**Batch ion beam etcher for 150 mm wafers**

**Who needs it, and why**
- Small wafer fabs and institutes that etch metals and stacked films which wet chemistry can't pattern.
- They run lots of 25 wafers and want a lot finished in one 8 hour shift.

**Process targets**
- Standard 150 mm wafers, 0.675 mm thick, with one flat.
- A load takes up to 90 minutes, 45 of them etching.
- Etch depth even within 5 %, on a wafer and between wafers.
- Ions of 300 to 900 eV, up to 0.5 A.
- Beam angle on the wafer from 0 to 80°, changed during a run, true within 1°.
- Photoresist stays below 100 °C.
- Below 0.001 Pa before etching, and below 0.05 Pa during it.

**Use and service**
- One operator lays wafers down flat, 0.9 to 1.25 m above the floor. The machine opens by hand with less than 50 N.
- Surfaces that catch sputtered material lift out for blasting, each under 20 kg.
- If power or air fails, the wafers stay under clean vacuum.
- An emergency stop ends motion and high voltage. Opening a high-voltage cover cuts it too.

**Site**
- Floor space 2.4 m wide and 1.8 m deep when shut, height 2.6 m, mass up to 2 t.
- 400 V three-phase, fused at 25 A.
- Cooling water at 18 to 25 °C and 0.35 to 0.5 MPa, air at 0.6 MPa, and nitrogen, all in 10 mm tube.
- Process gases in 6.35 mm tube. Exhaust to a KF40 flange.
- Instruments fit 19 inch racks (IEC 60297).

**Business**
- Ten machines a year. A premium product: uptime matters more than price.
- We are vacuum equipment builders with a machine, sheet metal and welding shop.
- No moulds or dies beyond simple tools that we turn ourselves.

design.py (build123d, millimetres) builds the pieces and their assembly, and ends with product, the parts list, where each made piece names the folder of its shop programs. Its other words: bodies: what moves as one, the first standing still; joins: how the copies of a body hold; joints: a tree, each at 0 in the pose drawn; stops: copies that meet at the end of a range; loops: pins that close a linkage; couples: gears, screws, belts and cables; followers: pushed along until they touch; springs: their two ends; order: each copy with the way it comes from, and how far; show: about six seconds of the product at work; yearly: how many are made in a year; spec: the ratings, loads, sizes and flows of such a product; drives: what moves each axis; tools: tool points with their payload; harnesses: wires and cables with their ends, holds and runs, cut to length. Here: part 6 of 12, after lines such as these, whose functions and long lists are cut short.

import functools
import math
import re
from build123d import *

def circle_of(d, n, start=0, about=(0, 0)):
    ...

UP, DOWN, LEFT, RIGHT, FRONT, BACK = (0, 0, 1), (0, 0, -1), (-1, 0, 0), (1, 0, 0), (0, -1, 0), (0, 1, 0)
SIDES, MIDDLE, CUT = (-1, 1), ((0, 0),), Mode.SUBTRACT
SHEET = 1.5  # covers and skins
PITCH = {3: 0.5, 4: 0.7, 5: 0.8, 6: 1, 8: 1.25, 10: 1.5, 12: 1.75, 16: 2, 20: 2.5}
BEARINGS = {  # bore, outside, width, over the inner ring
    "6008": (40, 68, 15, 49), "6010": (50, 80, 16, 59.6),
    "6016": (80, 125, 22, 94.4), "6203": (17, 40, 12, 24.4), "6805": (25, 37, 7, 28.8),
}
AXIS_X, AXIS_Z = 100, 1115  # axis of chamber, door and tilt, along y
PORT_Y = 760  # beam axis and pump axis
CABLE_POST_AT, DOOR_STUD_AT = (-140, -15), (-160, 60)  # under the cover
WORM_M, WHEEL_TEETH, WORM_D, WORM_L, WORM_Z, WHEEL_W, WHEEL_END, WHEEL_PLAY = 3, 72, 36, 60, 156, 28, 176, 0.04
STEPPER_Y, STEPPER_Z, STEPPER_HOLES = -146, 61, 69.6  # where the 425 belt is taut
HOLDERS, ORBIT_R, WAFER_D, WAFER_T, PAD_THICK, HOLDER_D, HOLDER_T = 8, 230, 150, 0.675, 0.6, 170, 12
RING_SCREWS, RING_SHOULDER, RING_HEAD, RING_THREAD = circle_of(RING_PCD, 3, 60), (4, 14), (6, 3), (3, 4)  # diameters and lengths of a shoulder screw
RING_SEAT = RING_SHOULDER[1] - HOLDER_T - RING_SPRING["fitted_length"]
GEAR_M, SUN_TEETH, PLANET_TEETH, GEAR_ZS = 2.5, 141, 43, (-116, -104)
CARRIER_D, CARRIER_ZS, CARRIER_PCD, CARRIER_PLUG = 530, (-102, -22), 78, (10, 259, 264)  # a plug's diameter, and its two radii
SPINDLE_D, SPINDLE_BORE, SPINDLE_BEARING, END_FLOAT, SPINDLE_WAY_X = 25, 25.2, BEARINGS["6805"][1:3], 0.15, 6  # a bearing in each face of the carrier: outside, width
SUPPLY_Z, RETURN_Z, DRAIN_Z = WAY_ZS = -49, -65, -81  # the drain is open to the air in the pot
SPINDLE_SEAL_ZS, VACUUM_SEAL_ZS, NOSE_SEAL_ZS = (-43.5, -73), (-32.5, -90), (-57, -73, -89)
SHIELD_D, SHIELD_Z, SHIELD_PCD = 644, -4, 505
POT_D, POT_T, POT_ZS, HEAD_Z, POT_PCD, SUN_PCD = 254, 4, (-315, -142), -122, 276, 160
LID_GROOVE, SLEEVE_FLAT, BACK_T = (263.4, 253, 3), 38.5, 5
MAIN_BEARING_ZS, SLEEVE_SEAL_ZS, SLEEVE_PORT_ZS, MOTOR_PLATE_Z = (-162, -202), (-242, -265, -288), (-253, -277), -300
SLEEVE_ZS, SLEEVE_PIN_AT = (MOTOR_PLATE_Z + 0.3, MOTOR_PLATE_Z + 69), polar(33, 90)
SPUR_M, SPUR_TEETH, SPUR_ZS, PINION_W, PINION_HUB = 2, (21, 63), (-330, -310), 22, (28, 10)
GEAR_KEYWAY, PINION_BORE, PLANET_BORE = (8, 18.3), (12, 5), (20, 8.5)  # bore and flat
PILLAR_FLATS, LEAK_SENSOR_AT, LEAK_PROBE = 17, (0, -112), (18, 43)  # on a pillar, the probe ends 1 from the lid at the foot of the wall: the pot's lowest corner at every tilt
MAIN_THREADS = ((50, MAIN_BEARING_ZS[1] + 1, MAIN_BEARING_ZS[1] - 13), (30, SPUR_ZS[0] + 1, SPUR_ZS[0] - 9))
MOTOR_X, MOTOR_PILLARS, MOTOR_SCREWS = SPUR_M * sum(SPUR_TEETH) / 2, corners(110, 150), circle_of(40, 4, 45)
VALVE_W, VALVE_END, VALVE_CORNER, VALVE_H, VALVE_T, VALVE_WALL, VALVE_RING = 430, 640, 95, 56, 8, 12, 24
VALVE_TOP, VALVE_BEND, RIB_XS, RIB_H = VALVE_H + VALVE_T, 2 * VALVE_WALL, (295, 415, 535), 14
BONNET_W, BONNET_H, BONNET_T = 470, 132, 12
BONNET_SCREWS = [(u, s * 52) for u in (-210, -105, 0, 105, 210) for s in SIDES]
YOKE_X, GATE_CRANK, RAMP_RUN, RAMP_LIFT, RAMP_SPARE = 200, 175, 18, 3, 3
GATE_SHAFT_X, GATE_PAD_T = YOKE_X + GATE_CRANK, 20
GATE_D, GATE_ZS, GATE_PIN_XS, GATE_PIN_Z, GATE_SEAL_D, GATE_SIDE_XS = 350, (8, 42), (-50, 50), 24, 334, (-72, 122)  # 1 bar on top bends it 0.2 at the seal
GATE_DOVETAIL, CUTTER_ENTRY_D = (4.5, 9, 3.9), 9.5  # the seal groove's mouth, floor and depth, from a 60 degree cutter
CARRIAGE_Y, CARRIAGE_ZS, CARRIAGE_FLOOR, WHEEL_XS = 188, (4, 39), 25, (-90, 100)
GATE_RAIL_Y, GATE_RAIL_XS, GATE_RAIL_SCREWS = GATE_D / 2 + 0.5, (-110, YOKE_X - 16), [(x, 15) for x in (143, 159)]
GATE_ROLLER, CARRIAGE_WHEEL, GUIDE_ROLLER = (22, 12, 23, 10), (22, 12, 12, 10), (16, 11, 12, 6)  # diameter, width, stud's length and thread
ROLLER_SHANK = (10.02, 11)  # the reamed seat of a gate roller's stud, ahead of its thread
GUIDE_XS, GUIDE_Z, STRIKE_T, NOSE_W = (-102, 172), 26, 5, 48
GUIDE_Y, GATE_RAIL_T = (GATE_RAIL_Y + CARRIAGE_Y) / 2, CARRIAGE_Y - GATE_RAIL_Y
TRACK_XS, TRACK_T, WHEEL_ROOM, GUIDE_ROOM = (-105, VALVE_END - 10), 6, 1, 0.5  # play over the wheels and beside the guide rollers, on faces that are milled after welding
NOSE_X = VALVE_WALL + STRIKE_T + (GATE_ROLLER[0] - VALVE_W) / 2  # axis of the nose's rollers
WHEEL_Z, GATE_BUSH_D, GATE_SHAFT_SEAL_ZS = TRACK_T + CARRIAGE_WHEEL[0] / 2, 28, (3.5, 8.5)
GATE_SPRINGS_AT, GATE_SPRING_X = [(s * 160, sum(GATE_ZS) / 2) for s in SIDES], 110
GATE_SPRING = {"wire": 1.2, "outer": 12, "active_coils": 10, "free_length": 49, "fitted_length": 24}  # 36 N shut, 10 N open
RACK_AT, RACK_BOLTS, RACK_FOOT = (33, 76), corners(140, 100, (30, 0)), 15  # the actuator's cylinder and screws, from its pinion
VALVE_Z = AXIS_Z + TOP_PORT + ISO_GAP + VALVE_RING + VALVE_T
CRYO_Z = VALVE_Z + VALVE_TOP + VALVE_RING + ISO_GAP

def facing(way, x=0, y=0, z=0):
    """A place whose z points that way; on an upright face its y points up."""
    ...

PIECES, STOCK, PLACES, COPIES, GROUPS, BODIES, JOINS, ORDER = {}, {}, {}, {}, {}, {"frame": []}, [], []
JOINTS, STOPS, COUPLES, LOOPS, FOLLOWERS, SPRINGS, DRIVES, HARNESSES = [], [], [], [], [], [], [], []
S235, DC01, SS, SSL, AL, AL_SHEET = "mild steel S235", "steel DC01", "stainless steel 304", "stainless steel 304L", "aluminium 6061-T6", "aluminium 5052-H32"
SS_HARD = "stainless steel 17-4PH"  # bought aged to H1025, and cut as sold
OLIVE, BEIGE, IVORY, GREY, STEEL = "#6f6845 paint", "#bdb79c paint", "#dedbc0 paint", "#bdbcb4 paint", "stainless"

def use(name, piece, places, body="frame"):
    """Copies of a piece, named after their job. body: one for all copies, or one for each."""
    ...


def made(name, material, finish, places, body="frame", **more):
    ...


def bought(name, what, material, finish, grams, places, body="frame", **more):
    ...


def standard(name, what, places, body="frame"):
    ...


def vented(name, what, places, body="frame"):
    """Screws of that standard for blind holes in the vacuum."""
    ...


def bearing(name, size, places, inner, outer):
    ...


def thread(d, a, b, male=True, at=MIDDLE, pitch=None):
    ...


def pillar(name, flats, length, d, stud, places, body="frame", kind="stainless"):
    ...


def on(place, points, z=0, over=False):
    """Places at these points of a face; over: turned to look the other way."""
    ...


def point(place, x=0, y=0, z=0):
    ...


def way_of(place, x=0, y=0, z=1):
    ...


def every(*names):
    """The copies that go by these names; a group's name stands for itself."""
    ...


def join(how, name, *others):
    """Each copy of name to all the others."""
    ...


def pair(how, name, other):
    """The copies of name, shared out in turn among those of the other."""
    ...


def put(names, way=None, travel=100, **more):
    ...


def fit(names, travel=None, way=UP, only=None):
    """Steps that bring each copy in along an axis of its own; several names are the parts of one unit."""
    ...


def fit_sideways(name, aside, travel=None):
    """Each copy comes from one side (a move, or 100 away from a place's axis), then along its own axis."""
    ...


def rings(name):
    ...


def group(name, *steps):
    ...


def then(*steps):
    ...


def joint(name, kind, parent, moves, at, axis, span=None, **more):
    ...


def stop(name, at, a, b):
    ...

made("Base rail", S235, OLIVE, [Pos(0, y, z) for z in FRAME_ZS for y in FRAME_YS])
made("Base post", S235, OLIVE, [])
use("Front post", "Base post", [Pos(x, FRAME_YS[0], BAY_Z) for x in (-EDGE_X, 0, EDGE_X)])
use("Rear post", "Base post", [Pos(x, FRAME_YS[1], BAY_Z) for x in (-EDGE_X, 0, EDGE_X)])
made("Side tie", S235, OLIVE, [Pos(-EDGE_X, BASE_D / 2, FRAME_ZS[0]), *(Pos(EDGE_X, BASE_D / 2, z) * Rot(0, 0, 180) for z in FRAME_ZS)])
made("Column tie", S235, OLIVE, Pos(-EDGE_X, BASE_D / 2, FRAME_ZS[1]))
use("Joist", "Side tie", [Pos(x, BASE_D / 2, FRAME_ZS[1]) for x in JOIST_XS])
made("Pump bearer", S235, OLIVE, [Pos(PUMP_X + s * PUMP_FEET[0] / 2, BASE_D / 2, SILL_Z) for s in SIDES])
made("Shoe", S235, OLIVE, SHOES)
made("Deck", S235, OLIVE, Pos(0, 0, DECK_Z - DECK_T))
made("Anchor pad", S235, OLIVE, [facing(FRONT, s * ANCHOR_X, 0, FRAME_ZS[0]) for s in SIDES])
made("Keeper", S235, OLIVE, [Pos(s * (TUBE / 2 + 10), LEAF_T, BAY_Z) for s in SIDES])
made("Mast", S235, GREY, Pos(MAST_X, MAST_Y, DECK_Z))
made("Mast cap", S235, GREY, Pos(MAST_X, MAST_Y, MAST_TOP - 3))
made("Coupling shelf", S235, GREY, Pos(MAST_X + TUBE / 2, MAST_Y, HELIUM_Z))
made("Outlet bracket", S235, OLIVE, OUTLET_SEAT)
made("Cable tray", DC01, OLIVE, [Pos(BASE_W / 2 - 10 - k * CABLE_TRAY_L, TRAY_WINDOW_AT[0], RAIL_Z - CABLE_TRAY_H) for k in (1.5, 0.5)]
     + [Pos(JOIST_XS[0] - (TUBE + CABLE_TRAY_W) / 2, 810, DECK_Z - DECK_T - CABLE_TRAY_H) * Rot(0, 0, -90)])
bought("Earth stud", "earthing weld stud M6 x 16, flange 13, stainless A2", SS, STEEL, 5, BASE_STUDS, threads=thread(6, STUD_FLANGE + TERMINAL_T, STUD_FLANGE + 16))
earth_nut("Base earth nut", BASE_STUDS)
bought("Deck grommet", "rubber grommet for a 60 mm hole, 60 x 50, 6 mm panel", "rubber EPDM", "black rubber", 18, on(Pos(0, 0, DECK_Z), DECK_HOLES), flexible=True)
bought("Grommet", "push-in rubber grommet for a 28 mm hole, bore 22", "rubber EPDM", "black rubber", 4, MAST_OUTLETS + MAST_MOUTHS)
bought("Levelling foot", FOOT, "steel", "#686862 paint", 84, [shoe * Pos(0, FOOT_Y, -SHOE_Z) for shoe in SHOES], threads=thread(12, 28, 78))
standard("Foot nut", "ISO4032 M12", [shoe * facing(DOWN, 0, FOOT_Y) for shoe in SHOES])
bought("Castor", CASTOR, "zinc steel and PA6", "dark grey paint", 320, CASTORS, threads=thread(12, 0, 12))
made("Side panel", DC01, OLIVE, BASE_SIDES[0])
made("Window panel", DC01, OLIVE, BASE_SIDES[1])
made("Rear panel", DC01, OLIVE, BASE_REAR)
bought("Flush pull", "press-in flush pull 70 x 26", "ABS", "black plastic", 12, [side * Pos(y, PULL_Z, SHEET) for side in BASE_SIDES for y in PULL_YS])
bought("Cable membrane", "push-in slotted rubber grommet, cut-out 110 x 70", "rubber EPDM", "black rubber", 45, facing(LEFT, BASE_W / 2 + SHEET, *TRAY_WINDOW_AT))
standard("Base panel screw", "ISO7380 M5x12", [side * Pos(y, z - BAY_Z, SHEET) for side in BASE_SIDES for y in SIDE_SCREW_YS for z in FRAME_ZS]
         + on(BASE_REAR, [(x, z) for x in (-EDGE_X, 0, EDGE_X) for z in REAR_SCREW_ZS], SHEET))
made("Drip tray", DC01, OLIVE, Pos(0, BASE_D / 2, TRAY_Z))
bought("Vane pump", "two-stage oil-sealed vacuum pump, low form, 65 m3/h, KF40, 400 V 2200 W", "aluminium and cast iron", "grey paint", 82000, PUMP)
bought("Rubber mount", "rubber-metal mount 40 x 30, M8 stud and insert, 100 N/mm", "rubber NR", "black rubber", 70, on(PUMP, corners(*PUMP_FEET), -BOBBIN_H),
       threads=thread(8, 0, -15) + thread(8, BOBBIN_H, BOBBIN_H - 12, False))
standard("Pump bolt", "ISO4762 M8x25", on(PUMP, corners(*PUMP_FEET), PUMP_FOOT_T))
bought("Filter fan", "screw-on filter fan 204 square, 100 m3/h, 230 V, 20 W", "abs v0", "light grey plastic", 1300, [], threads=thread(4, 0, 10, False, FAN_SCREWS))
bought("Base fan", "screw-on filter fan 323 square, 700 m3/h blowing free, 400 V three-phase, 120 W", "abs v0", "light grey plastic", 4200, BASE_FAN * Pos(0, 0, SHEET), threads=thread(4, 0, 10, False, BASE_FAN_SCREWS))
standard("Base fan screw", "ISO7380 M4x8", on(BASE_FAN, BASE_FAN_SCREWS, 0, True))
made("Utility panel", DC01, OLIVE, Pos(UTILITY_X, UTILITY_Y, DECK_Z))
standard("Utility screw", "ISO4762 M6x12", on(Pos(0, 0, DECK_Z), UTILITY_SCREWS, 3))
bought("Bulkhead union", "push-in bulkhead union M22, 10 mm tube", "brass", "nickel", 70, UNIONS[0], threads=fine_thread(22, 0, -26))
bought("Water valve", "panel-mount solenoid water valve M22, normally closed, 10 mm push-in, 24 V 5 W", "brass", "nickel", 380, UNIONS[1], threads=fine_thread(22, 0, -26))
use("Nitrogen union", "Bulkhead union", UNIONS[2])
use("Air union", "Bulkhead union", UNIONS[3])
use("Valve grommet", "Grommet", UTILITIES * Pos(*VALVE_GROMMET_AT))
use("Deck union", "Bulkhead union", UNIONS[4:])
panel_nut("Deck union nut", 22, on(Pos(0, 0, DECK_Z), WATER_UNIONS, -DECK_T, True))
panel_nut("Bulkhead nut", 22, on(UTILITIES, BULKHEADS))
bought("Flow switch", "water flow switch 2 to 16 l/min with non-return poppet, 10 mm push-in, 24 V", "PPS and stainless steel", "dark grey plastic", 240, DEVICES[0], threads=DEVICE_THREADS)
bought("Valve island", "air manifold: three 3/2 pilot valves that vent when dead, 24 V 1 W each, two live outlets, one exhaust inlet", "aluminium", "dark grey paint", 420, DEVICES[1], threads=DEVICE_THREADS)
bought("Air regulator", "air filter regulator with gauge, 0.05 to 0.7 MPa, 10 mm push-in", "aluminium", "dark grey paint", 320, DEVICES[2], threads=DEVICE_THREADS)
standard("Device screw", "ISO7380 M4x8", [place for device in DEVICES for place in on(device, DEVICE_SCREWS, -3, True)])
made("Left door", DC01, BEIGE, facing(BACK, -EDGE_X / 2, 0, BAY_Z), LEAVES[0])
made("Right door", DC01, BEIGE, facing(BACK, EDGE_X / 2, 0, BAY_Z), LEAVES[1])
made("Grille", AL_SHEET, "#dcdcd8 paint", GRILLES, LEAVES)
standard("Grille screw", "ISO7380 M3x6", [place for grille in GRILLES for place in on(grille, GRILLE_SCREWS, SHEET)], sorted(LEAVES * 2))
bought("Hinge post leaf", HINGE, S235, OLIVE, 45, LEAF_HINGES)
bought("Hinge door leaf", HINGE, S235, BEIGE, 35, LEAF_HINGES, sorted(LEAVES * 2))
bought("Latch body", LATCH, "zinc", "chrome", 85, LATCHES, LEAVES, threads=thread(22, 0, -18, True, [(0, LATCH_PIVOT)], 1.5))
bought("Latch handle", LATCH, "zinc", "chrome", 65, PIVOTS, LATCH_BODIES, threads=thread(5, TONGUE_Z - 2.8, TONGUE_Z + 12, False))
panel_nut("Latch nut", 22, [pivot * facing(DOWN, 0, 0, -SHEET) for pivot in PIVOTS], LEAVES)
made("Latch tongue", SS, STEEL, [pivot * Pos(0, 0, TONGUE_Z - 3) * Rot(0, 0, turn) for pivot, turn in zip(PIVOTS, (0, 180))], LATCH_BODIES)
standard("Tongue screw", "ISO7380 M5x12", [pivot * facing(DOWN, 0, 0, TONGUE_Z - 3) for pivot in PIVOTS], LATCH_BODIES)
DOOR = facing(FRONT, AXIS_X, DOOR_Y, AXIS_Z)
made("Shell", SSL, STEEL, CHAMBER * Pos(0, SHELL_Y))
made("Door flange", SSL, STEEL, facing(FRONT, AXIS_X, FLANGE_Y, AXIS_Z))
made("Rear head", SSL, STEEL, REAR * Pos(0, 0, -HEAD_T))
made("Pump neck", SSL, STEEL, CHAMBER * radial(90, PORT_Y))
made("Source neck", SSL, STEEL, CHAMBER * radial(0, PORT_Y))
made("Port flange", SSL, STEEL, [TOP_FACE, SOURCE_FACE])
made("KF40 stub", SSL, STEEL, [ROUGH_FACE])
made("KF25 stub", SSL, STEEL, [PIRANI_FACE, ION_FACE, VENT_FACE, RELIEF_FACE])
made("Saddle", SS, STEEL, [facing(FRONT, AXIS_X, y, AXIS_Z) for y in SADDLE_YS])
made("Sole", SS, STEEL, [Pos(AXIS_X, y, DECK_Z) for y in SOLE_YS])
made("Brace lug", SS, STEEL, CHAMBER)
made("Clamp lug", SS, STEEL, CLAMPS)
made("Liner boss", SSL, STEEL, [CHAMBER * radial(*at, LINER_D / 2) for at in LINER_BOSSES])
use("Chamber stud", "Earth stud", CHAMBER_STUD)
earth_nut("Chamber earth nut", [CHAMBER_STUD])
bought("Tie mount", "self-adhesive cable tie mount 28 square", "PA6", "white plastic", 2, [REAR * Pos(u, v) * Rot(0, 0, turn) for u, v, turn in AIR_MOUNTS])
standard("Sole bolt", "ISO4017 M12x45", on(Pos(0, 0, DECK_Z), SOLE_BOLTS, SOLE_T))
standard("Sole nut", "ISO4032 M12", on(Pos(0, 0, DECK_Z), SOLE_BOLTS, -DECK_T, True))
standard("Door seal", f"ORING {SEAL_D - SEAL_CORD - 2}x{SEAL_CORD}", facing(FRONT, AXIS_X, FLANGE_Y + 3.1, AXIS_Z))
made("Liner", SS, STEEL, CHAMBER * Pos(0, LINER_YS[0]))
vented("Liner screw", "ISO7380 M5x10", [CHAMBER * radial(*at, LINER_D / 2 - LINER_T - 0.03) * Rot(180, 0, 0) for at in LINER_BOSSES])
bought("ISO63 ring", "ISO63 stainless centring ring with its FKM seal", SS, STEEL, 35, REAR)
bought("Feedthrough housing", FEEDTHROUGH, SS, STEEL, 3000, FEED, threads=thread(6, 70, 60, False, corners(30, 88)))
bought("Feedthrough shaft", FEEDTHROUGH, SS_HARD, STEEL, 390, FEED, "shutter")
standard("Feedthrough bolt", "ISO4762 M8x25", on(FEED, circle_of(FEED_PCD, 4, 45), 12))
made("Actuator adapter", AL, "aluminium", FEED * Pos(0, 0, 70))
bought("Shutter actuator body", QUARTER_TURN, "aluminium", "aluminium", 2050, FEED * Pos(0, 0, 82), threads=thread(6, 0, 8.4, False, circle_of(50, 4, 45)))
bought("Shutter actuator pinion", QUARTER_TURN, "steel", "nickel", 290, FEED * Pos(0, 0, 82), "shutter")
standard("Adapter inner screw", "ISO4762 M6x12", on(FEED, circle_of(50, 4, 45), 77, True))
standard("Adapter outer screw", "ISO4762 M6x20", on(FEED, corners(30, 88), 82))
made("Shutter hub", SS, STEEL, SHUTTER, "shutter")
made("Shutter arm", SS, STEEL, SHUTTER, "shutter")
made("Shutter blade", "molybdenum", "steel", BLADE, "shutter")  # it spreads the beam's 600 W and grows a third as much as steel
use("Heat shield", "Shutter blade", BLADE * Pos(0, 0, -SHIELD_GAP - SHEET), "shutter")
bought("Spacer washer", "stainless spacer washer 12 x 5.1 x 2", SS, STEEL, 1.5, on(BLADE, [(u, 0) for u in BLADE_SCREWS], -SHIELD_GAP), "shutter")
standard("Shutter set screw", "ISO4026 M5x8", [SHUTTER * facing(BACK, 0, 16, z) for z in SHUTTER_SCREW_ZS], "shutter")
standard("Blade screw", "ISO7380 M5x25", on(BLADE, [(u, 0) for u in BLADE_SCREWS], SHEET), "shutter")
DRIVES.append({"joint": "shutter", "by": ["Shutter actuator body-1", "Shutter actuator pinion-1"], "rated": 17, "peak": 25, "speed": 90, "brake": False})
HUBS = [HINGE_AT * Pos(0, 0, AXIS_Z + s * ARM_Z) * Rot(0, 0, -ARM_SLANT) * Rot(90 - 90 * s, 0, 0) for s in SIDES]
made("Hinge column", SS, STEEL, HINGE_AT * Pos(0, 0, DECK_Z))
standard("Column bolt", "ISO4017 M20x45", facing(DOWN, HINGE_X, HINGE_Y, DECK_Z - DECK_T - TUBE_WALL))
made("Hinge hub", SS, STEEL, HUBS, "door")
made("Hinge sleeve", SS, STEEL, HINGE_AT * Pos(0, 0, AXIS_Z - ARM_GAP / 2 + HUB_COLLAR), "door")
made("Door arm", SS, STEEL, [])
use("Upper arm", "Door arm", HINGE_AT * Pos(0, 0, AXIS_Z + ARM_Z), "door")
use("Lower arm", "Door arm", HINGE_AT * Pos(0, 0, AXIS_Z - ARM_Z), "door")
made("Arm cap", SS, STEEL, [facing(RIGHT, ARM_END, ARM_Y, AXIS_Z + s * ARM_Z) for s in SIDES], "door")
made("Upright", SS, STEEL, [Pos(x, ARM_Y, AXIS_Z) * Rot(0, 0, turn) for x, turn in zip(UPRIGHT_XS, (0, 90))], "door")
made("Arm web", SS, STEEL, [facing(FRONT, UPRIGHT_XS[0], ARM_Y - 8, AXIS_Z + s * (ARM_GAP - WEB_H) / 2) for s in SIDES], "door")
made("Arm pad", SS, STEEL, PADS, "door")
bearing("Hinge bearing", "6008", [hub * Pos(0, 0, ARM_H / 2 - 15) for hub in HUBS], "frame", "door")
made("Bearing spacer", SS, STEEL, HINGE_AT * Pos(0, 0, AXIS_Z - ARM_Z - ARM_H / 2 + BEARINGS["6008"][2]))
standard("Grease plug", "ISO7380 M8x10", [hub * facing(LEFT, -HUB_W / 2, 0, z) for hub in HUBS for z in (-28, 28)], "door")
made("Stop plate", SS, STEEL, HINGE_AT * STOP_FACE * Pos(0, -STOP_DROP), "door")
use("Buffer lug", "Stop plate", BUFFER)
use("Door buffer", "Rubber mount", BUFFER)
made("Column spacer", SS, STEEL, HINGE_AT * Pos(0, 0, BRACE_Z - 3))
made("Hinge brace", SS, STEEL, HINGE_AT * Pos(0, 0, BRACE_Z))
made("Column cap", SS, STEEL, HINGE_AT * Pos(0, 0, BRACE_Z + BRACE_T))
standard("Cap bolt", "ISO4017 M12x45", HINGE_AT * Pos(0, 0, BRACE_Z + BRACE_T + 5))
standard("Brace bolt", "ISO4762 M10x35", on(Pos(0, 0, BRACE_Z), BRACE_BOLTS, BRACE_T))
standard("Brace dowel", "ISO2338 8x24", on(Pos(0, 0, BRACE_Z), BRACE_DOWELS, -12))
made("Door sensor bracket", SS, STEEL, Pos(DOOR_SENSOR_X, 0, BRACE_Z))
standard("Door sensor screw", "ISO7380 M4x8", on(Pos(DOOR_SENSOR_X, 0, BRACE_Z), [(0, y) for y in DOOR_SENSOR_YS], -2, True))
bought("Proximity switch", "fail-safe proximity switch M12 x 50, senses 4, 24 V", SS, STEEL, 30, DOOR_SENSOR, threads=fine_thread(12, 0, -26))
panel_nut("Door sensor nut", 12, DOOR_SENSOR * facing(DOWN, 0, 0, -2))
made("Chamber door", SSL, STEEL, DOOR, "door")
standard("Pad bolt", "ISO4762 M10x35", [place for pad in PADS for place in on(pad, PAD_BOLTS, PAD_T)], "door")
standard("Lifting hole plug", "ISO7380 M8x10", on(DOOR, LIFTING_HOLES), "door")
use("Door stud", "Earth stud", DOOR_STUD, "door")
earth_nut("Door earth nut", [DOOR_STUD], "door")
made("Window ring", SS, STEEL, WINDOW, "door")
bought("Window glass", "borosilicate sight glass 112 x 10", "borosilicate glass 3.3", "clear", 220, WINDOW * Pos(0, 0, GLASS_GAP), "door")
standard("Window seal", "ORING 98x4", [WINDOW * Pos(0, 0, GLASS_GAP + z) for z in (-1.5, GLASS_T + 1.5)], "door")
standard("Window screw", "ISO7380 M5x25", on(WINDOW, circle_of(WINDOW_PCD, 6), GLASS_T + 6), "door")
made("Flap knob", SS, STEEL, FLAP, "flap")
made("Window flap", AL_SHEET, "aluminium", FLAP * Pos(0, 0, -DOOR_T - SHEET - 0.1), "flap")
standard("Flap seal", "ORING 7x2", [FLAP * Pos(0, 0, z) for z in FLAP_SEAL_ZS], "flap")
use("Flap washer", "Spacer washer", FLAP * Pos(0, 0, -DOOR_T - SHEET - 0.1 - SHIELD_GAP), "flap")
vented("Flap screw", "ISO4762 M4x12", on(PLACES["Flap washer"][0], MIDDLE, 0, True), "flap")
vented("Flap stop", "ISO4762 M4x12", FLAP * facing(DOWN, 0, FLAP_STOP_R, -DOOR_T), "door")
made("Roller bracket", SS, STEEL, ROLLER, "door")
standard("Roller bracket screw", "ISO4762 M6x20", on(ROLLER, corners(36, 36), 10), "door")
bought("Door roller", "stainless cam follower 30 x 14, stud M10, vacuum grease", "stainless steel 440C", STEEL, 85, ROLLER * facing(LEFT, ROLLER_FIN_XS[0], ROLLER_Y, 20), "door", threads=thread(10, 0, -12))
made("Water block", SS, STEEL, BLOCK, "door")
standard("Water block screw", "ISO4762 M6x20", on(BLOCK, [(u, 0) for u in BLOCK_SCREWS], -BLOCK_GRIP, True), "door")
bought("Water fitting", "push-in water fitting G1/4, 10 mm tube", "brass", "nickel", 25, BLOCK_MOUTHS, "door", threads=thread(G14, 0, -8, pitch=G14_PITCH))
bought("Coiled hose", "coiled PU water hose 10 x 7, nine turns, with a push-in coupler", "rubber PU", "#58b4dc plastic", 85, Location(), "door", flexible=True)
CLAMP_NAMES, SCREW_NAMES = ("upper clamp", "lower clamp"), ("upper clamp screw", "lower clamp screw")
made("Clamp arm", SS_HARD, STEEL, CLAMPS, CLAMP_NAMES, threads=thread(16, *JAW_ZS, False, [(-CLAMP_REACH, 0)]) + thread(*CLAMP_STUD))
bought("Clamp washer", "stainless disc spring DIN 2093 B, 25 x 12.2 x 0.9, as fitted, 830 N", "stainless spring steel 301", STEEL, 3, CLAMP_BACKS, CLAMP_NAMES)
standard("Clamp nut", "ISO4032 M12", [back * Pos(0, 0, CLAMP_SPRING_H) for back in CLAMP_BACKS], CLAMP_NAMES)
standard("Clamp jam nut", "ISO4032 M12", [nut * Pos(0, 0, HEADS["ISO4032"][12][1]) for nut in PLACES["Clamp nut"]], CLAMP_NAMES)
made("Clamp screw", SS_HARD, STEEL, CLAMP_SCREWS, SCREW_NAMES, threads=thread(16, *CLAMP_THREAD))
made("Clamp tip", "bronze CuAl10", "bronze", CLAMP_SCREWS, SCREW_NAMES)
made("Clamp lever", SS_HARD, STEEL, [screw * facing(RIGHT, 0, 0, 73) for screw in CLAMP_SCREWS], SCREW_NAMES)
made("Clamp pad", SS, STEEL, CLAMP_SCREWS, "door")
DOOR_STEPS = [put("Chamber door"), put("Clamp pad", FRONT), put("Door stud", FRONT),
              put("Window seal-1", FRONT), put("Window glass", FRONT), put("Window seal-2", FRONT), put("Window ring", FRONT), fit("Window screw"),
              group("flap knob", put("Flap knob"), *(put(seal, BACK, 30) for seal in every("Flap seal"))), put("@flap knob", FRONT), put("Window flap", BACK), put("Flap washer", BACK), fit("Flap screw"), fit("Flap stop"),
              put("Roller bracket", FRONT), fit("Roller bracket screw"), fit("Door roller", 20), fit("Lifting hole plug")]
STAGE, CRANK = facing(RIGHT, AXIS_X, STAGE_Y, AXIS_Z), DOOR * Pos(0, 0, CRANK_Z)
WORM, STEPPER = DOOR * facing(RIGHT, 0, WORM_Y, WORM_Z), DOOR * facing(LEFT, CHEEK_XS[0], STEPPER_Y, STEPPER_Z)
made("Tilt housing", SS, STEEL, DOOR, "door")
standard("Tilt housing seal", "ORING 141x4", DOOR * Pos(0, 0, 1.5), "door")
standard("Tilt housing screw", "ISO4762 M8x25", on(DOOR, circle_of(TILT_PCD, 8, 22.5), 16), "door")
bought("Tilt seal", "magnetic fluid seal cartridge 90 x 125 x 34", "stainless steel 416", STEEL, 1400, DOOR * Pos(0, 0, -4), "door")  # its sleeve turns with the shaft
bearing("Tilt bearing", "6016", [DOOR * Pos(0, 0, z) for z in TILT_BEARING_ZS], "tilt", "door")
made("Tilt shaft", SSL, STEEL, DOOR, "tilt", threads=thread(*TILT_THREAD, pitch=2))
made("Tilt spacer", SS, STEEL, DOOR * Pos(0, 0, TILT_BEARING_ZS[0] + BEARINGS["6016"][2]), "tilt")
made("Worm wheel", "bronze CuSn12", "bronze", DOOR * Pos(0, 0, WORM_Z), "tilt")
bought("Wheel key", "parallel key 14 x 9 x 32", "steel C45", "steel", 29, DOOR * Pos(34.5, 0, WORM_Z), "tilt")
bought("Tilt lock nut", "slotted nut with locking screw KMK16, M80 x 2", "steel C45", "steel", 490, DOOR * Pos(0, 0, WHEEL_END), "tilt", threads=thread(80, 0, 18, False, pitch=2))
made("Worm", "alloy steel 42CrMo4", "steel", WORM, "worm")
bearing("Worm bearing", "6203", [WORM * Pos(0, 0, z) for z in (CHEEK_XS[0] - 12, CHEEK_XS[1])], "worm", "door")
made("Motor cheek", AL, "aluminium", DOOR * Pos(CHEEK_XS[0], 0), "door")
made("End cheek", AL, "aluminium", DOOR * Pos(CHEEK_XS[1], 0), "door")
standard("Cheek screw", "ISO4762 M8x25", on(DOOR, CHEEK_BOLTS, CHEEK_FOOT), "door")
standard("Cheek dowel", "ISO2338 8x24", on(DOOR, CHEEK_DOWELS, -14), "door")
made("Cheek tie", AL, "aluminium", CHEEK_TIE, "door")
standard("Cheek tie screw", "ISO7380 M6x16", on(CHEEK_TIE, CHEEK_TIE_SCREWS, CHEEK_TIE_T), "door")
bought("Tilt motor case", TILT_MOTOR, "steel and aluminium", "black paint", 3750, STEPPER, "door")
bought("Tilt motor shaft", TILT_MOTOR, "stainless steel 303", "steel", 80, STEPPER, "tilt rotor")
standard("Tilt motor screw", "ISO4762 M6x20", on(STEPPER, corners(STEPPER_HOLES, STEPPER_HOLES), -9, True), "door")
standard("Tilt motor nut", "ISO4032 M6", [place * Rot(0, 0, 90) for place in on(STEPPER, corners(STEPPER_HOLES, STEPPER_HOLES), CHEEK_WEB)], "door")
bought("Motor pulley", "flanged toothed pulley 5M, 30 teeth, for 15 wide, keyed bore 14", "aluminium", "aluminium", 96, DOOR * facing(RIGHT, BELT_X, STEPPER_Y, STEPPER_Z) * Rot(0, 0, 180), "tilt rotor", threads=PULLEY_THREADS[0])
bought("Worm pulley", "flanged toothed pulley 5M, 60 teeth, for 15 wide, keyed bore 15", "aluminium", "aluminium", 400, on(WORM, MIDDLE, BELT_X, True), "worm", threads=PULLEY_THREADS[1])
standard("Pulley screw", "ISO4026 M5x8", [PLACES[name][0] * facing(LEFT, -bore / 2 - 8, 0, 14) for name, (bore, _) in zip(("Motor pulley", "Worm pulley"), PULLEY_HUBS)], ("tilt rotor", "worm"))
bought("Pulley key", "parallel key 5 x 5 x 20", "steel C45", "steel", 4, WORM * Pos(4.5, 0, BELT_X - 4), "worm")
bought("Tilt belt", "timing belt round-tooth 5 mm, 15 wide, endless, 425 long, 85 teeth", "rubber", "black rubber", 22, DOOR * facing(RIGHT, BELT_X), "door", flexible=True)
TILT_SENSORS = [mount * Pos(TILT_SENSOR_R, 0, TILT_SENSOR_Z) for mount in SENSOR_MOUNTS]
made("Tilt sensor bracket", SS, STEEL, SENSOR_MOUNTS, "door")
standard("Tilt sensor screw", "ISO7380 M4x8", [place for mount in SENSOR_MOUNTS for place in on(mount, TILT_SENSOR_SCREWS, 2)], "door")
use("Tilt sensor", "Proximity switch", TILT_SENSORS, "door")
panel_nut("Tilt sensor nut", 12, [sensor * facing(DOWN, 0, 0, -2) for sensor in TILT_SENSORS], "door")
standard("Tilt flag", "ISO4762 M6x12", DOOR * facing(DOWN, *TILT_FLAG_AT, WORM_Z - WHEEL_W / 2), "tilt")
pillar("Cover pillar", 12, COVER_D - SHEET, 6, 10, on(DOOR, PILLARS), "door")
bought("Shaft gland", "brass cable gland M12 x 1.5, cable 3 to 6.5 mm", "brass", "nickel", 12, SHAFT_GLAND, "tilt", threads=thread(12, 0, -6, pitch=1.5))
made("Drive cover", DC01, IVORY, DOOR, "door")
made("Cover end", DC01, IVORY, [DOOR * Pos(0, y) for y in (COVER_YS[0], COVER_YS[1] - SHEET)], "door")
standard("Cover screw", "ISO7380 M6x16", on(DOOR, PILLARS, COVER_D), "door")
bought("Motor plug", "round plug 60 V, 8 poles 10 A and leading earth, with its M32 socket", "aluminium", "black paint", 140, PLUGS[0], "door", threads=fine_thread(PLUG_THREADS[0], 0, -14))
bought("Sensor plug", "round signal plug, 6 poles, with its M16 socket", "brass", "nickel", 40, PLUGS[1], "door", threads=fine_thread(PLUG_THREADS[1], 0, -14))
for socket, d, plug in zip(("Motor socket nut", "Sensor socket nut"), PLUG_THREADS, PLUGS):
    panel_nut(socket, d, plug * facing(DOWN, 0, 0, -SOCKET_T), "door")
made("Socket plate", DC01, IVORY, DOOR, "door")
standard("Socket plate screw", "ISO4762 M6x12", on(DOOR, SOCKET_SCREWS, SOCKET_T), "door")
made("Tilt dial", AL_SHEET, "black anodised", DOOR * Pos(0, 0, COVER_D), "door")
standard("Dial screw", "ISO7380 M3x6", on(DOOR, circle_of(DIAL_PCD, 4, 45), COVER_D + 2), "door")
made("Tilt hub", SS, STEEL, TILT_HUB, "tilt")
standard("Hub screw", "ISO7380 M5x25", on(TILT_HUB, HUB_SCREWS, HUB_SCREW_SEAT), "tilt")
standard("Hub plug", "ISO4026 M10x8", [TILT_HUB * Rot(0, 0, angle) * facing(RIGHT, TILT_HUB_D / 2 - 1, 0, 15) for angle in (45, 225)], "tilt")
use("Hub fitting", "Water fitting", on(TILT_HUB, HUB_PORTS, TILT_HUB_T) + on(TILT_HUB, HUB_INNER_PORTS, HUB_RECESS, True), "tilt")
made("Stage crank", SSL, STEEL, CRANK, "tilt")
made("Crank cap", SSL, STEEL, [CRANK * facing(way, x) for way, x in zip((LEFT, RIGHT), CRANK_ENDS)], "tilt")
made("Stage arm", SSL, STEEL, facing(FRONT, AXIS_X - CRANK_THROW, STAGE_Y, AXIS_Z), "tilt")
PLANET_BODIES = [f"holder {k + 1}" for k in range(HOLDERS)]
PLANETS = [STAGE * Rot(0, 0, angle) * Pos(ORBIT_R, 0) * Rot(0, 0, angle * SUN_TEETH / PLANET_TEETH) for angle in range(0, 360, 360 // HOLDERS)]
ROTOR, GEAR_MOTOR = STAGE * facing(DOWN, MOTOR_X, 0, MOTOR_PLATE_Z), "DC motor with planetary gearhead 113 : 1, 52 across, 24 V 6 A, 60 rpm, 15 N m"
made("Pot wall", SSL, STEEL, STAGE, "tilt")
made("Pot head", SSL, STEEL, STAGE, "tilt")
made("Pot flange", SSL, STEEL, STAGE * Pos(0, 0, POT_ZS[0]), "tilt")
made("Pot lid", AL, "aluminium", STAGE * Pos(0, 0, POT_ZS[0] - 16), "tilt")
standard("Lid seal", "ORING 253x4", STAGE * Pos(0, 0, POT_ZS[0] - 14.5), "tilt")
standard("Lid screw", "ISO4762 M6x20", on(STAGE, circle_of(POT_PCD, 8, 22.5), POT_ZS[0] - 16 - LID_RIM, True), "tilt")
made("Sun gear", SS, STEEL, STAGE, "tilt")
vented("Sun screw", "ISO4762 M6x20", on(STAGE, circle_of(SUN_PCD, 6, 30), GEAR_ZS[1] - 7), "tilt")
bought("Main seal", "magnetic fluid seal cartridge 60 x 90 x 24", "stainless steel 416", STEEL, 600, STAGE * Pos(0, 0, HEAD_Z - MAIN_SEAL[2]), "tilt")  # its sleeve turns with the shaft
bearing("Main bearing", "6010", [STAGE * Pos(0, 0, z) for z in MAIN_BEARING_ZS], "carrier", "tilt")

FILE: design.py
made("Main shaft", SS, STEEL, STAGE, "carrier", threads=[row for size in MAIN_THREADS for row in thread(*size, pitch=1.5)])
made("Main spacer", SS, STEEL, STAGE * Pos(0, 0, MAIN_BEARING_ZS[1] + BEARINGS["6010"][2]), "carrier")
bought("Main lock nut", "slotted nut with locking screw KMK10, M50 x 1.5", "steel C45", "steel", 180, STAGE * Pos(0, 0, MAIN_THREADS[0][2]), "carrier", threads=thread(50, 0, 13, False, pitch=1.5))
bought("Gear lock nut", "slotted nut with locking screw KMK6, M30 x 1.5", "steel C45", "steel", 55, STAGE * Pos(0, 0, MAIN_THREADS[1][2]), "carrier", threads=thread(30, 0, 9, False, pitch=1.5))
bought("Gear key", "parallel key 8 x 7 x 16", "steel C45", "steel", 6, STAGE * Pos(11, 0, sum(SPUR_ZS) / 2), "carrier")
made("Drive gear", "alloy steel 42CrMo4", "steel", STAGE, "carrier")
made("Drive pinion", "alloy steel 42CrMo4", "steel", ROTOR * Pos(0, 0, MOTOR_PLATE_Z - SPUR_ZS[1]), "stage rotor")
standard("Pinion screw", "ISO4026 M5x8", PLACES["Drive pinion"][0] * facing(RIGHT, PINION_BORE[1] + 7.98, 0, PINION_W + PINION_HUB[1] / 2), "stage rotor")
made("Water sleeve", "bronze CuSn12", "bronze", STAGE, "tilt")
bought("Sleeve seal", "FKM rotary seal with a thin PTFE face, shaft 45, groove 52.5 x 3.2", "rubber FKM", "black rubber", 3, [STAGE * Pos(0, 0, z) for z in SLEEVE_SEAL_ZS], "tilt")
standard("Sleeve pin", "ISO4762 M6x12", STAGE * facing(DOWN, *SLEEVE_PIN_AT, SLEEVE_ZS[0]), "tilt")
LEAK_SENSOR = STAGE * facing(DOWN, *LEAK_SENSOR_AT, MOTOR_PLATE_Z)
bought("Leak sensor", "two-wire water leak probe with M6 stud, 24 V", "PP", "white plastic", 16, LEAK_SENSOR, "tilt", threads=thread(6, 0, -10))
use("Sleeve fitting", "Water fitting", [STAGE * facing(LEFT, -SLEEVE_FLAT, 0, z) for z in SLEEVE_PORT_ZS], "tilt")
pillar("Motor pillar", PILLAR_FLATS, POT_ZS[1] - MOTOR_PLATE_Z, 6, 10, on(STAGE, MOTOR_PILLARS, POT_ZS[1], True), "tilt")
use("Leak sensor pillar", "Motor pillar", on(STAGE, [LEAK_SENSOR_AT], POT_ZS[1], True), "tilt")
use("Cable post", "Motor pillar", DOOR * Pos(*CABLE_POST_AT), "door")
made("Motor plate", AL, "aluminium", STAGE * Pos(0, 0, MOTOR_PLATE_Z), "tilt")
standard("Motor plate screw", "ISO7380 M6x16", on(STAGE, MOTOR_PILLARS, MOTOR_PLATE_Z - 6, True), "tilt")
bought("Rotation motor case", GEAR_MOTOR, "steel", "steel", 1200, ROTOR, "tilt", threads=thread(5, 0, -10, False, MOTOR_SCREWS))
bought("Rotation motor shaft", GEAR_MOTOR, "steel C45", "steel", 45, ROTOR, "stage rotor")
standard("Rotation motor screw", "ISO7380 M5x12", on(ROTOR, MOTOR_SCREWS, 6), "tilt")
made("Carrier", AL, "nickel", STAGE, "carrier")  # its waterways are plated too, like those of the holders
standard("Carrier screw", "ISO4762 M8x90", on(STAGE, circle_of(CARRIER_PCD, 4, 180 / HOLDERS), CARRIER_ZS[1]), "carrier")
standard("Nose seal", "ORING 44.5x3", [STAGE * Pos(0, 0, z) for z in NOSE_SEAL_ZS], "carrier")
standard("Nose plug", "ISO4026 M10x8", STAGE * Pos(9, 0, SUPPLY_Z - 3), "carrier")
made("Carrier plug", AL, "nickel", [STAGE * Rot(0, 0, 360 * k / HOLDERS) * facing(RIGHT, 0, 0, z) for k in range(HOLDERS) for z in WAY_ZS], "carrier")
pillar("Shield pillar", 10, SHIELD_Z - CARRIER_ZS[1], 5, 8, on(STAGE, circle_of(SHIELD_PCD, HOLDERS, 180 / HOLDERS), CARRIER_ZS[1]), "carrier", "vented stainless")
made("Stage shield", SS, STEEL, STAGE * Pos(0, 0, SHIELD_Z), "carrier")
vented("Shield screw", "ISO7380 M5x10", on(STAGE, circle_of(SHIELD_PCD, HOLDERS, 180 / HOLDERS), SHIELD_Z + SHEET), "carrier")
made("Planet spindle", SSL, STEEL, PLANETS, PLANET_BODIES, threads=thread(16, GEAR_ZS[0] - 2, GEAR_ZS[0] - 10, pitch=1.5))
made("Holder back", SSL, STEEL, [planet * Pos(0, 0, -HOLDER_T - BACK_T) for planet in PLANETS], PLANET_BODIES)
made("Wafer holder", "copper OFHC", "nickel", PLANETS, PLANET_BODIES)
made("Planet gear", "bronze CuSn12", "bronze", PLANETS, PLANET_BODIES)  # 11 N on a tooth, in a film of PFPE grease
bought("Planet nut", "all-metal self-locking thin nut M16 x 1.5, silver plated", SS, STEEL, 18, [planet * facing(DOWN, 0, 0, GEAR_ZS[0]) for planet in PLANETS], PLANET_BODIES,
       threads=thread(16, 0, 8, False, pitch=1.5))
# From the water to the vacuum, at each end of a spindle: PTFE seal, drained air space, X-ring; the bearings beyond are stainless, in PFPE grease
bought("Spindle seal", "FKM rotary seal with a thin PTFE face, shaft 25, groove 29.9 x 2.2", "rubber FKM", "black rubber", 1, [planet * Pos(0, 0, z) for z in SPINDLE_SEAL_ZS for planet in PLANETS], "carrier")
bought("Vacuum seal", "FKM X-ring for a rotary shaft 25, section 2.62, groove 29.9 x 2.8, in PFPE grease", "rubber FKM", "black rubber", 1,
       [planet * Pos(0, 0, z) for z in VACUUM_SEAL_ZS for planet in PLANETS], "carrier")
bearing("Spindle bearing", "6805", [planet * facing(way, 0, 0, z) * Pos(0, 0, -SPINDLE_BEARING[1]) for way, z in zip((DOWN, UP), CARRIER_ZS) for planet in PLANETS], PLANET_BODIES * 2, "carrier")
made("Thermal pad", "silicone", "grey rubber", PLANETS, PLANET_BODIES)
bought("Wafer", "silicon wafer 150 mm", "silicon", "#4a5068 plastic", 27, [planet * Pos(0, 0, PAD_THICK) for planet in PLANETS], PLANET_BODIES, prop=True)
made("Wafer ring", SS, STEEL, PLANETS, PLANET_BODIES)
RING_POSTS, RING_BODIES = [place for planet in PLANETS for place in on(planet, RING_SCREWS)], sorted(PLANET_BODIES * len(RING_SCREWS))
bought("Ring screw", "silver-plated socket shoulder screw M3, shoulder 4 x 14", SS, STEEL, 2.2, [post * Pos(0, 0, -HOLDER_T) for post in RING_POSTS], RING_BODIES,
       threads=thread(RING_THREAD[0], 0, -RING_THREAD[1]))
made("Ring spring", SS, STEEL, [post * Pos(0, 0, RING_SEAT) for post in RING_POSTS], RING_BODIES)
join("weld", "Pot wall", "Stage arm", "Pot head", "Pot flange")
join("press", "Pot head", "Main bearing outer")
join("press", "Carrier", "Spindle bearing outer")
join("weld", "Carrier plug", "Carrier")
for plug, bored in (("Hub plug", "Tilt hub"), ("Nose plug", "Main shaft")):
    join("glue", plug, bored)  # thread sealant; neither faces the vacuum
pair("weld", "Holder back", "Planet spindle")
pair("braze", "Wafer holder", "Holder back")
pair("glue", "Thermal pad", "Wafer holder")

joint("tilt", "hinge", "door", "tilt", point(DOOR), FRONT, (0, 90))
joint("worm", "hinge", "door", "worm", point(WORM), RIGHT)
joint("tilt motor", "hinge", "door", "tilt rotor", point(STEPPER), RIGHT)
joint("rotation", "hinge", "tilt", "carrier", point(STAGE), RIGHT)
joint("rotation motor", "hinge", "tilt", "stage rotor", point(ROTOR), RIGHT)
COUPLES.append({"follows": "worm", "drive": "tilt", "ratio": -WHEEL_TEETH, "between": ["Worm-1", "Worm wheel-1"]})
COUPLES.append({"follows": "tilt motor", "drive": "worm", "between": ["Motor pulley-1", "Worm pulley-1"], "belt": "Tilt belt-1"})
COUPLES.append({"follows": "rotation motor", "drive": "rotation", "ratio": -SPUR_TEETH[1] / SPUR_TEETH[0], "between": ["Drive pinion-1", "Drive gear-1"]})
for k, (holder, planet) in enumerate(zip(PLANET_BODIES, PLANETS), 1):
    joint(holder, "hinge", "carrier", holder, point(planet), RIGHT)
    COUPLES.append({"follows": holder, "drive": "rotation", "ratio": SUN_TEETH / PLANET_TEETH, "between": [f"Planet gear-{k}", "Sun gear-1"]})
# Tilt: 5 N m at 300 rpm, x 2 x 72, 39% efficient; the worm's lead of 4.8 degrees locks itself.
# Rotation: 15 N m at the drive's limit of 6 A, x 3, 95% efficient; each spindle takes 0.6 N m (two PTFE seals and two X-rings of 0.15),
# which with the main shaft's seals is 18 N m running and 30 N m to start.
DRIVES.append({"joint": "tilt", "by": ["Tilt motor case-1", "Tilt motor shaft-1"], "rated": 280, "peak": 450, "speed": 12, "brake": True})
DRIVES.append({"joint": "rotation", "by": ["Rotation motor case-1", "Rotation motor shaft-1"], "rated": 42, "peak": 42, "speed": 120, "brake": False})

STAGE_STEPS = [put("Stage crank"), put("Tilt shaft", FRONT), put("Stage arm", BACK), fit("Crank cap", 20), put("Pot wall", BACK), put("Pot head", RIGHT), put("Pot flange", LEFT),
               fit(rings("Main bearing"), 60, UP, [1]), put("Main spacer", LEFT, 200), fit(rings("Main bearing"), 200, DOWN, [2]), put("Main seal", RIGHT), put("Sun gear", RIGHT), fit("Sun screw"),
               put("Main shaft", RIGHT, 260), fit("Nose plug"), *(put(seal, RIGHT) for seal in every("Nose seal")[::-1]), put("Main lock nut", LEFT, 200),
               fit("Leak sensor pillar", 230), fit("Leak sensor", 80),
               group("water sleeve", put("Water sleeve"), *(put(seal, LEFT, 70) for seal in every("Sleeve seal")), fit("Sleeve pin"), fit("Sleeve fitting", 20)),
               put("@water sleeve", LEFT, 200),
               fit("Motor pillar", 230), group("stage motor", put("Motor plate"), put(["Rotation motor case", "Rotation motor shaft"], RIGHT), fit("Rotation motor screw"), put("Drive pinion", LEFT), fit("Pinion screw")),
               put("@stage motor", LEFT, 230), fit("Motor plate screw"), put("Gear key", path=[[0, 8, 0], [-80, 0, 0]]), put("Drive gear", LEFT), put("Gear lock nut", LEFT),
               put("Lid seal", LEFT), put("Pot lid", LEFT), fit("Lid screw")]
CARRIER_STEPS = [put("Carrier"), fit("Carrier plug", 15), *(fit(seal, 70, way, range(n * HOLDERS + 1, (n + 1) * HOLDERS + 1)) for seal in ("Spindle seal", "Vacuum seal") for n, way in enumerate((UP, DOWN))),
                 fit(rings("Spindle bearing"), 30)]
for k in range(1, HOLDERS + 1):
    CARRIER_STEPS += [group(f"cold plate {k}", put(f"Wafer holder-{k}"), put(f"Holder back-{k}", LEFT)),  # brazed with its middle open
                      group(f"holder {k}", put(f"Planet spindle-{k}"), put(f"@cold plate {k}", RIGHT)),
                      put(f"@holder {k}", RIGHT)]
STAGE_STEPS += [group("carrier", *CARRIER_STEPS, put("Planet gear", LEFT, 30), fit("Planet nut", 15)), put("@carrier", RIGHT), fit("Carrier screw"),
                fit("Shield pillar", 20), put("Stage shield", RIGHT, 20), fit("Shield screw"), put("Thermal pad", RIGHT, 20),
                put("Wafer", RIGHT, 20), put("Wafer ring", RIGHT, 30), fit("Ring spring", 20), fit("Ring screw", 25)]
DOOR_STEPS += [group("tilt housing", put("Tilt housing"), fit(rings("Tilt bearing"), 70, DOWN, [1]), put("Tilt seal", BACK), put("Tilt housing seal", BACK)),
               put("@tilt housing", FRONT), fit("Tilt housing screw"), group("stage", *STAGE_STEPS), put("@stage", BACK, 300), put("Tilt spacer", FRONT, 200),
               fit(rings("Tilt bearing"), 130, UP, [2]), put("Wheel key", RIGHT, 20),
               *(group(f"tilt sensor {k}", put(f"Tilt sensor bracket-{k}"), put(f"Tilt sensor-{k}", FRONT), put(f"Tilt sensor nut-{k}", BACK)) for k in (1, 2)),
               put("@tilt sensor 1", FRONT), put("@tilt sensor 2", FRONT), fit("Tilt sensor screw"),
               group("worm wheel", put("Worm wheel"), fit("Tilt flag")), put("@worm wheel", FRONT), put("Tilt lock nut", FRONT),
               group("worm drive", put("Worm"), fit(rings("Worm bearing"), 60, DOWN, [1]), fit(rings("Worm bearing"), 60, UP, [2]), put("Motor cheek", LEFT),
                     group("tilt motor", put(["Tilt motor case", "Tilt motor shaft"]), put("Motor pulley", LEFT), fit("Pulley screw", 15, only=[1])), put("@tilt motor", path=[[60, 0, 0], [0, 0, -150]]),
                     fit("Tilt motor screw", 130), fit("Tilt motor nut", 40), put("End cheek", RIGHT), put("Pulley key", UP, 20),
                     put("Worm pulley", LEFT), fit("Pulley screw", 15, only=[2]), put("Tilt belt", in_place="wound"), put("Cheek tie", DOWN), fit("Cheek tie screw")),  # the belt slides on with its large pulley
               put("@worm drive", DOWN), fit_sideways("Cheek screw", DOOR * Pos(0, STEPPER_Y)), fit_sideways("Cheek dowel", DOOR * Pos(0, STEPPER_Y), 25),
               put("Socket plate", FRONT), fit("Socket plate screw"), put(["Motor plug", "Sensor plug"], LEFT), put(["Motor socket nut", "Sensor socket nut"], RIGHT, 20),
               fit("Cover pillar", 20), fit("Cable post", 20), fit("Shaft gland", 20), put("Door earth nut", FRONT),
               group("tilt hub", put("Tilt hub"), fit("Hub plug", 15), fit("Hub fitting", 20)), put("@tilt hub", FRONT), fit("Hub screw"),
               group("drive cover", put("Drive cover"), put("Cover end", BACK, 250), put("Tilt dial", FRONT), fit("Dial screw")),
               put("@drive cover", FRONT, 300), fit("Cover screw")]

then(group("door", *DOOR_STEPS), put("@door", FRONT, 800))
for k, name in enumerate(CLAMP_NAMES, 1):
    then(group(name, put(f"Clamp arm-{k}"), put(f"Clamp screw-{k}", FRONT), put(f"Clamp tip-{k}", BACK), fit("Clamp lever", 40, only=[k])), put(f"@{name}", FRONT))
then(fit("Clamp washer", 30), fit("Clamp nut", 30), fit("Clamp jam nut", 30))

then(put("Hinge column", UP), fit("Column bolt", 130),
     group("door arms", put("Lower arm"), put("Hinge hub-1", way_of(HUBS[0], *LEFT)), put(["Upright", "Hinge sleeve"], UP), put("Arm web", FRONT), put("Upper arm", UP),
           put("Hinge hub-2", UP), put("Arm cap", RIGHT), put("Arm pad", BACK), put("Stop plate", BACK), put("Bearing spacer", UP, 600), fit(rings("Hinge bearing"), 30), fit("Grease plug"),
           put("Water block", DOWN), fit("Water block screw"), fit("Water fitting", 20)),
     put("@door arms", UP, 700), fit("Pad bolt"), put("Column spacer", UP),
     group("brace", put("Hinge brace"), put("Buffer lug", DOWN), fit("Door buffer", 20), put("Door sensor bracket", DOWN), fit("Door sensor screw"), put("Proximity switch", FRONT), fit("Door sensor nut", 30)),
     put("@brace", UP), fit("Brace dowel", 30), fit("Brace bolt"), put("Column cap", UP), fit("Cap bolt"), put("Coiled hose", FRONT))

# ---- Gate valve
VALVE = Pos(AXIS_X, PORT_Y, VALVE_Z)
BONNET, GATE_SHAFT = VALVE * facing(RIGHT, VALVE_END, 0, VALVE_H / 2), VALVE * Pos(GATE_SHAFT_X, 0)
GATE_DRIVE, RACK_ACTUATOR = GATE_SHAFT * Pos(0, 0, VALVE_TOP + GATE_PAD_T), "pneumatic rack and pinion actuator, bore 80, 180 degrees, spring return, 30 N m at the end of either stroke at 6 bar, with two reed switches"
made("Valve floor", SSL, STEEL, VALVE * Pos(0, 0, -VALVE_T))
made("Valve roof", SSL, STEEL, VALVE * Pos(0, 0, VALVE_H))
made("Valve wall", SSL, STEEL, VALVE)
made("Valve flange", SSL, STEEL, [VALVE * facing(DOWN, 0, 0, -VALVE_T), VALVE * Pos(0, 0, VALVE_TOP)])
made("Valve seat", SSL, STEEL, VALVE * Pos(0, 0, GATE_ZS[1]))
made("Valve rib", SSL, STEEL, [VALVE * Pos(x, -VALVE_W / 2, VALVE_TOP) for x in RIB_XS[::2]] + [VALVE * facing(DOWN, x, VALVE_W / 2, -VALVE_T) for x in RIB_XS[1:]])
made("Short rib", SSL, STEEL, [VALVE * Pos(RIB_XS[1], y, VALVE_TOP) for y in (-VALVE_W / 2, 65)])
TRACKS = [VALVE * Pos(sum(TRACK_XS) / 2, 0) * Rot(0, 0, turn) * Pos(0, VALVE_WALL - VALVE_W / 2) for turn in (0, 180)]
made("Valve track", SS_HARD, STEEL, TRACKS)
use("Upper track", "Valve track", [track * Pos(0, 0, 2 * WHEEL_Z + WHEEL_ROOM) * Rot(0, 180, 0) for track in TRACKS])
made("Valve beam", SSL, STEEL, VALVE * Pos(RIB_XS[0], 0, -VALVE_T - 40))
made("Actuator pad", SSL, STEEL, GATE_SHAFT * Pos(0, 0, VALVE_TOP))
made("Bonnet flange", SSL, STEEL, BONNET)
made("Bonnet cover", SSL, STEEL, BONNET * Pos(0, 0, BONNET_T))
bought("Bonnet seal", "FKM O-ring 309 x 4, laid in a rectangular groove", "rubber FKM", "black rubber", 23, BONNET * Pos(0, 0, BONNET_T))
standard("Bonnet screw", "ISO4762 M8x25", on(BONNET, BONNET_SCREWS, 2 * BONNET_T))
made("Gate carriage", "aluminium 7075-T6", "aluminium", VALVE, "carriage")
made("Gate rail", SS_HARD, STEEL, [VALVE * Pos(0, s * GUIDE_Y) for s in SIDES], "carriage")
standard("Gate rail screw", "ISO4762 M8x25", [VALVE * facing(way, x, way[1] * CARRIAGE_Y, z) for way in (FRONT, BACK) for x, z in GATE_RAIL_SCREWS], "carriage")
made("Strike plate", SS_HARD, STEEL, VALVE * facing(RIGHT, VALVE_WALL - VALVE_W / 2, 0, GATE_PIN_Z))
WHEELS = [VALVE * facing(way, x, way[1] * CARRIAGE_Y, WHEEL_Z) for way in (FRONT, BACK) for x in WHEEL_XS]
bought("Carriage wheel", "stainless cam follower 22 x 12, stud M10, 6 kN static, vacuum grease", "stainless steel 440C", STEEL, 42, WHEELS, "carriage", threads=thread(10, 0, -CARRIAGE_WHEEL[2]))
made("Gate", AL, "aluminium", VALVE, "gate")
standard("Gate seal", f"ORING {GATE_SEAL_D - 6}x5", VALVE * Pos(0, 0, GATE_ZS[1] - GATE_DOVETAIL[2] / 2), "gate")
GATE_ROLLERS = [VALVE * facing(way, x, way[1] * side, GATE_PIN_Z) for side, xs in ((GATE_D / 2, GATE_PIN_XS), (NOSE_W / 2, [NOSE_X])) for way in (FRONT, BACK) for x in xs]
bought("Gate roller", "stainless cam follower 22 x 12, full complement, long stud M10 with plain shank, 7 kN static, vacuum grease", "stainless steel 440C", STEEL, 48, GATE_ROLLERS, "gate",
       threads=thread(GATE_ROLLER[3], -ROLLER_SHANK[1], -GATE_ROLLER[2]))  # each is drawn tight on its collar; 3.5 kN bend the shank with 250 MPa
bought("Guide roller", "stainless cam follower 16 x 11, stud M6, vacuum grease", "stainless steel 440C", STEEL, 19, on(VALVE, [(x, s * GUIDE_Y) for s in SIDES for x in GUIDE_XS], GUIDE_Z), "carriage",
       threads=thread(GUIDE_ROLLER[3], 0, -GUIDE_ROLLER[2]))
GATE_SPRINGS = [VALVE * facing(RIGHT, GATE_SPRING_X, *at) for at in GATE_SPRINGS_AT]
made("Gate spring", SS, STEEL, GATE_SPRINGS, "gate")
made("Gate crank", SSL, STEEL, GATE_SHAFT, "gate crank")
made("Gate shaft", SS_HARD, STEEL, GATE_SHAFT, "gate crank")
standard("Crank set screw", "ISO4026 M5x8", GATE_SHAFT * facing(RIGHT, 17.5, 0, 48), "gate crank")
use("Crank roller", "Carriage wheel", VALVE * facing(DOWN, YOKE_X, 0, 42), "gate crank")
bought("Gate bush", "PTFE-lined wrapped bush 25 x 28, cut to 8 long", "bronze and PTFE", "bronze", 8, [GATE_SHAFT * Pos(0, 0, VALVE_H), GATE_DRIVE * Pos(0, 0, -VALVE_T)])
use("Gate shaft seal", "Vacuum seal", [GATE_SHAFT * Pos(0, 0, VALVE_TOP + z) for z in GATE_SHAFT_SEAL_ZS])
bought("Gate actuator case", RACK_ACTUATOR, "aluminium", "aluminium", 6500, GATE_DRIVE,
       threads=[{"male": False, "d": 5, "pitch": PITCH[5], "from": [-40, y, RACK_AT[1]], "to": [-28, y, RACK_AT[1]]} for y in (-22, 22)])
bought("Gate actuator pinion", RACK_ACTUATOR, "steel", "steel", 600, GATE_DRIVE, "gate crank")
standard("Gate actuator screw", "ISO4762 M8x25", on(GATE_DRIVE, RACK_BOLTS, RACK_FOOT))
PILOT = GATE_DRIVE * facing(LEFT, -40, 0, RACK_AT[1])
bought("Gate pilot valve", "3/2 solenoid air valve, spring return, vents when dead, 24 V 2 W", "aluminium", "black paint", 240, PILOT)
standard("Pilot valve screw", "ISO7380 M5x25", on(PILOT, [(-22, 0), (22, 0)], 16))
bought("Gate switch", RACK_ACTUATOR, "PA6", "black plastic", 30, [GATE_DRIVE * facing(FRONT, RACK_AT[0], y, RACK_AT[1]) * Rot(0, 0, 45) * Pos(50, 0) for y in (-118, 146)])
join("weld", "Valve floor", "Valve wall", "Valve flange-1", "Valve rib-3", "Valve rib-4", "Valve beam", "Bonnet flange", "Valve track")
join("weld", "Valve roof", "Valve wall", "Valve flange-2", "Valve rib-1", "Valve rib-2", "Short rib", "Valve seat", "Actuator pad", "Bonnet flange")
join("weld", "Valve wall", "Bonnet flange", "Upper track", "Strike plate")
join("press", "Gate bush-1", "Valve roof")
join("press", "Gate bush-2", "Actuator pad")
RAMP = math.hypot(RAMP_RUN, RAMP_LIFT)
joint("gate valve", "hinge", "frame", "gate crank", point(GATE_DRIVE), DOWN, (0, 180))
joint("gate travel", "slide", "frame", "carriage", point(VALVE, 0, 0, 11), RIGHT, (0, 2 * GATE_CRANK))
joint("gate lift", "slide", "carriage", "gate", point(VALVE, 0, 0, GATE_PIN_Z), (-RAMP_RUN / RAMP, 0, -RAMP_LIFT / RAMP), (0, RAMP))
LOOPS.append({"between": ["carriage", "gate crank"], "type": "slot", "at": point(VALVE, YOKE_X, 0, GATE_PIN_Z), "axis": UP, "along": BACK})
FOLLOWERS.append({"joint": "gate lift", "between": ["Gate roller-5", "Strike plate-1"], "toward": 1})
SPRINGS.extend({"copy": f"Gate spring-{k}", "from": ["gate", point(spring)], "to": ["carriage", point(spring, 0, 0, GATE_SPRING["fitted_length"])]} for k, spring in enumerate(GATE_SPRINGS, 1))
stop("gate lift", 0, "Gate-1", "Valve seat-1")
stop("gate lift", RAMP, "Gate roller-1", "Gate rail-1")
# The seal takes 5 kN: on rollers up 1 : 6 that is 0.95 kN at the carriage and 20 N m at the crank, so the actuator's springs shut the gate without air or current.
# With 1 bar on top of the gate the crank holds 2.3 kN on its dead centre.
DRIVES.append({"joint": "gate valve", "by": ["Gate actuator case-1", "Gate actuator pinion-1"], "rated": 30, "peak": 60, "speed": 60, "brake": False})

# ---- Cryopump and lines
CRYO, CRYOPUMP = Pos(AXIS_X, PORT_Y, CRYO_Z), "cryopump ISO-F320, 2500 l/s of argon, with cold head and relief valve"
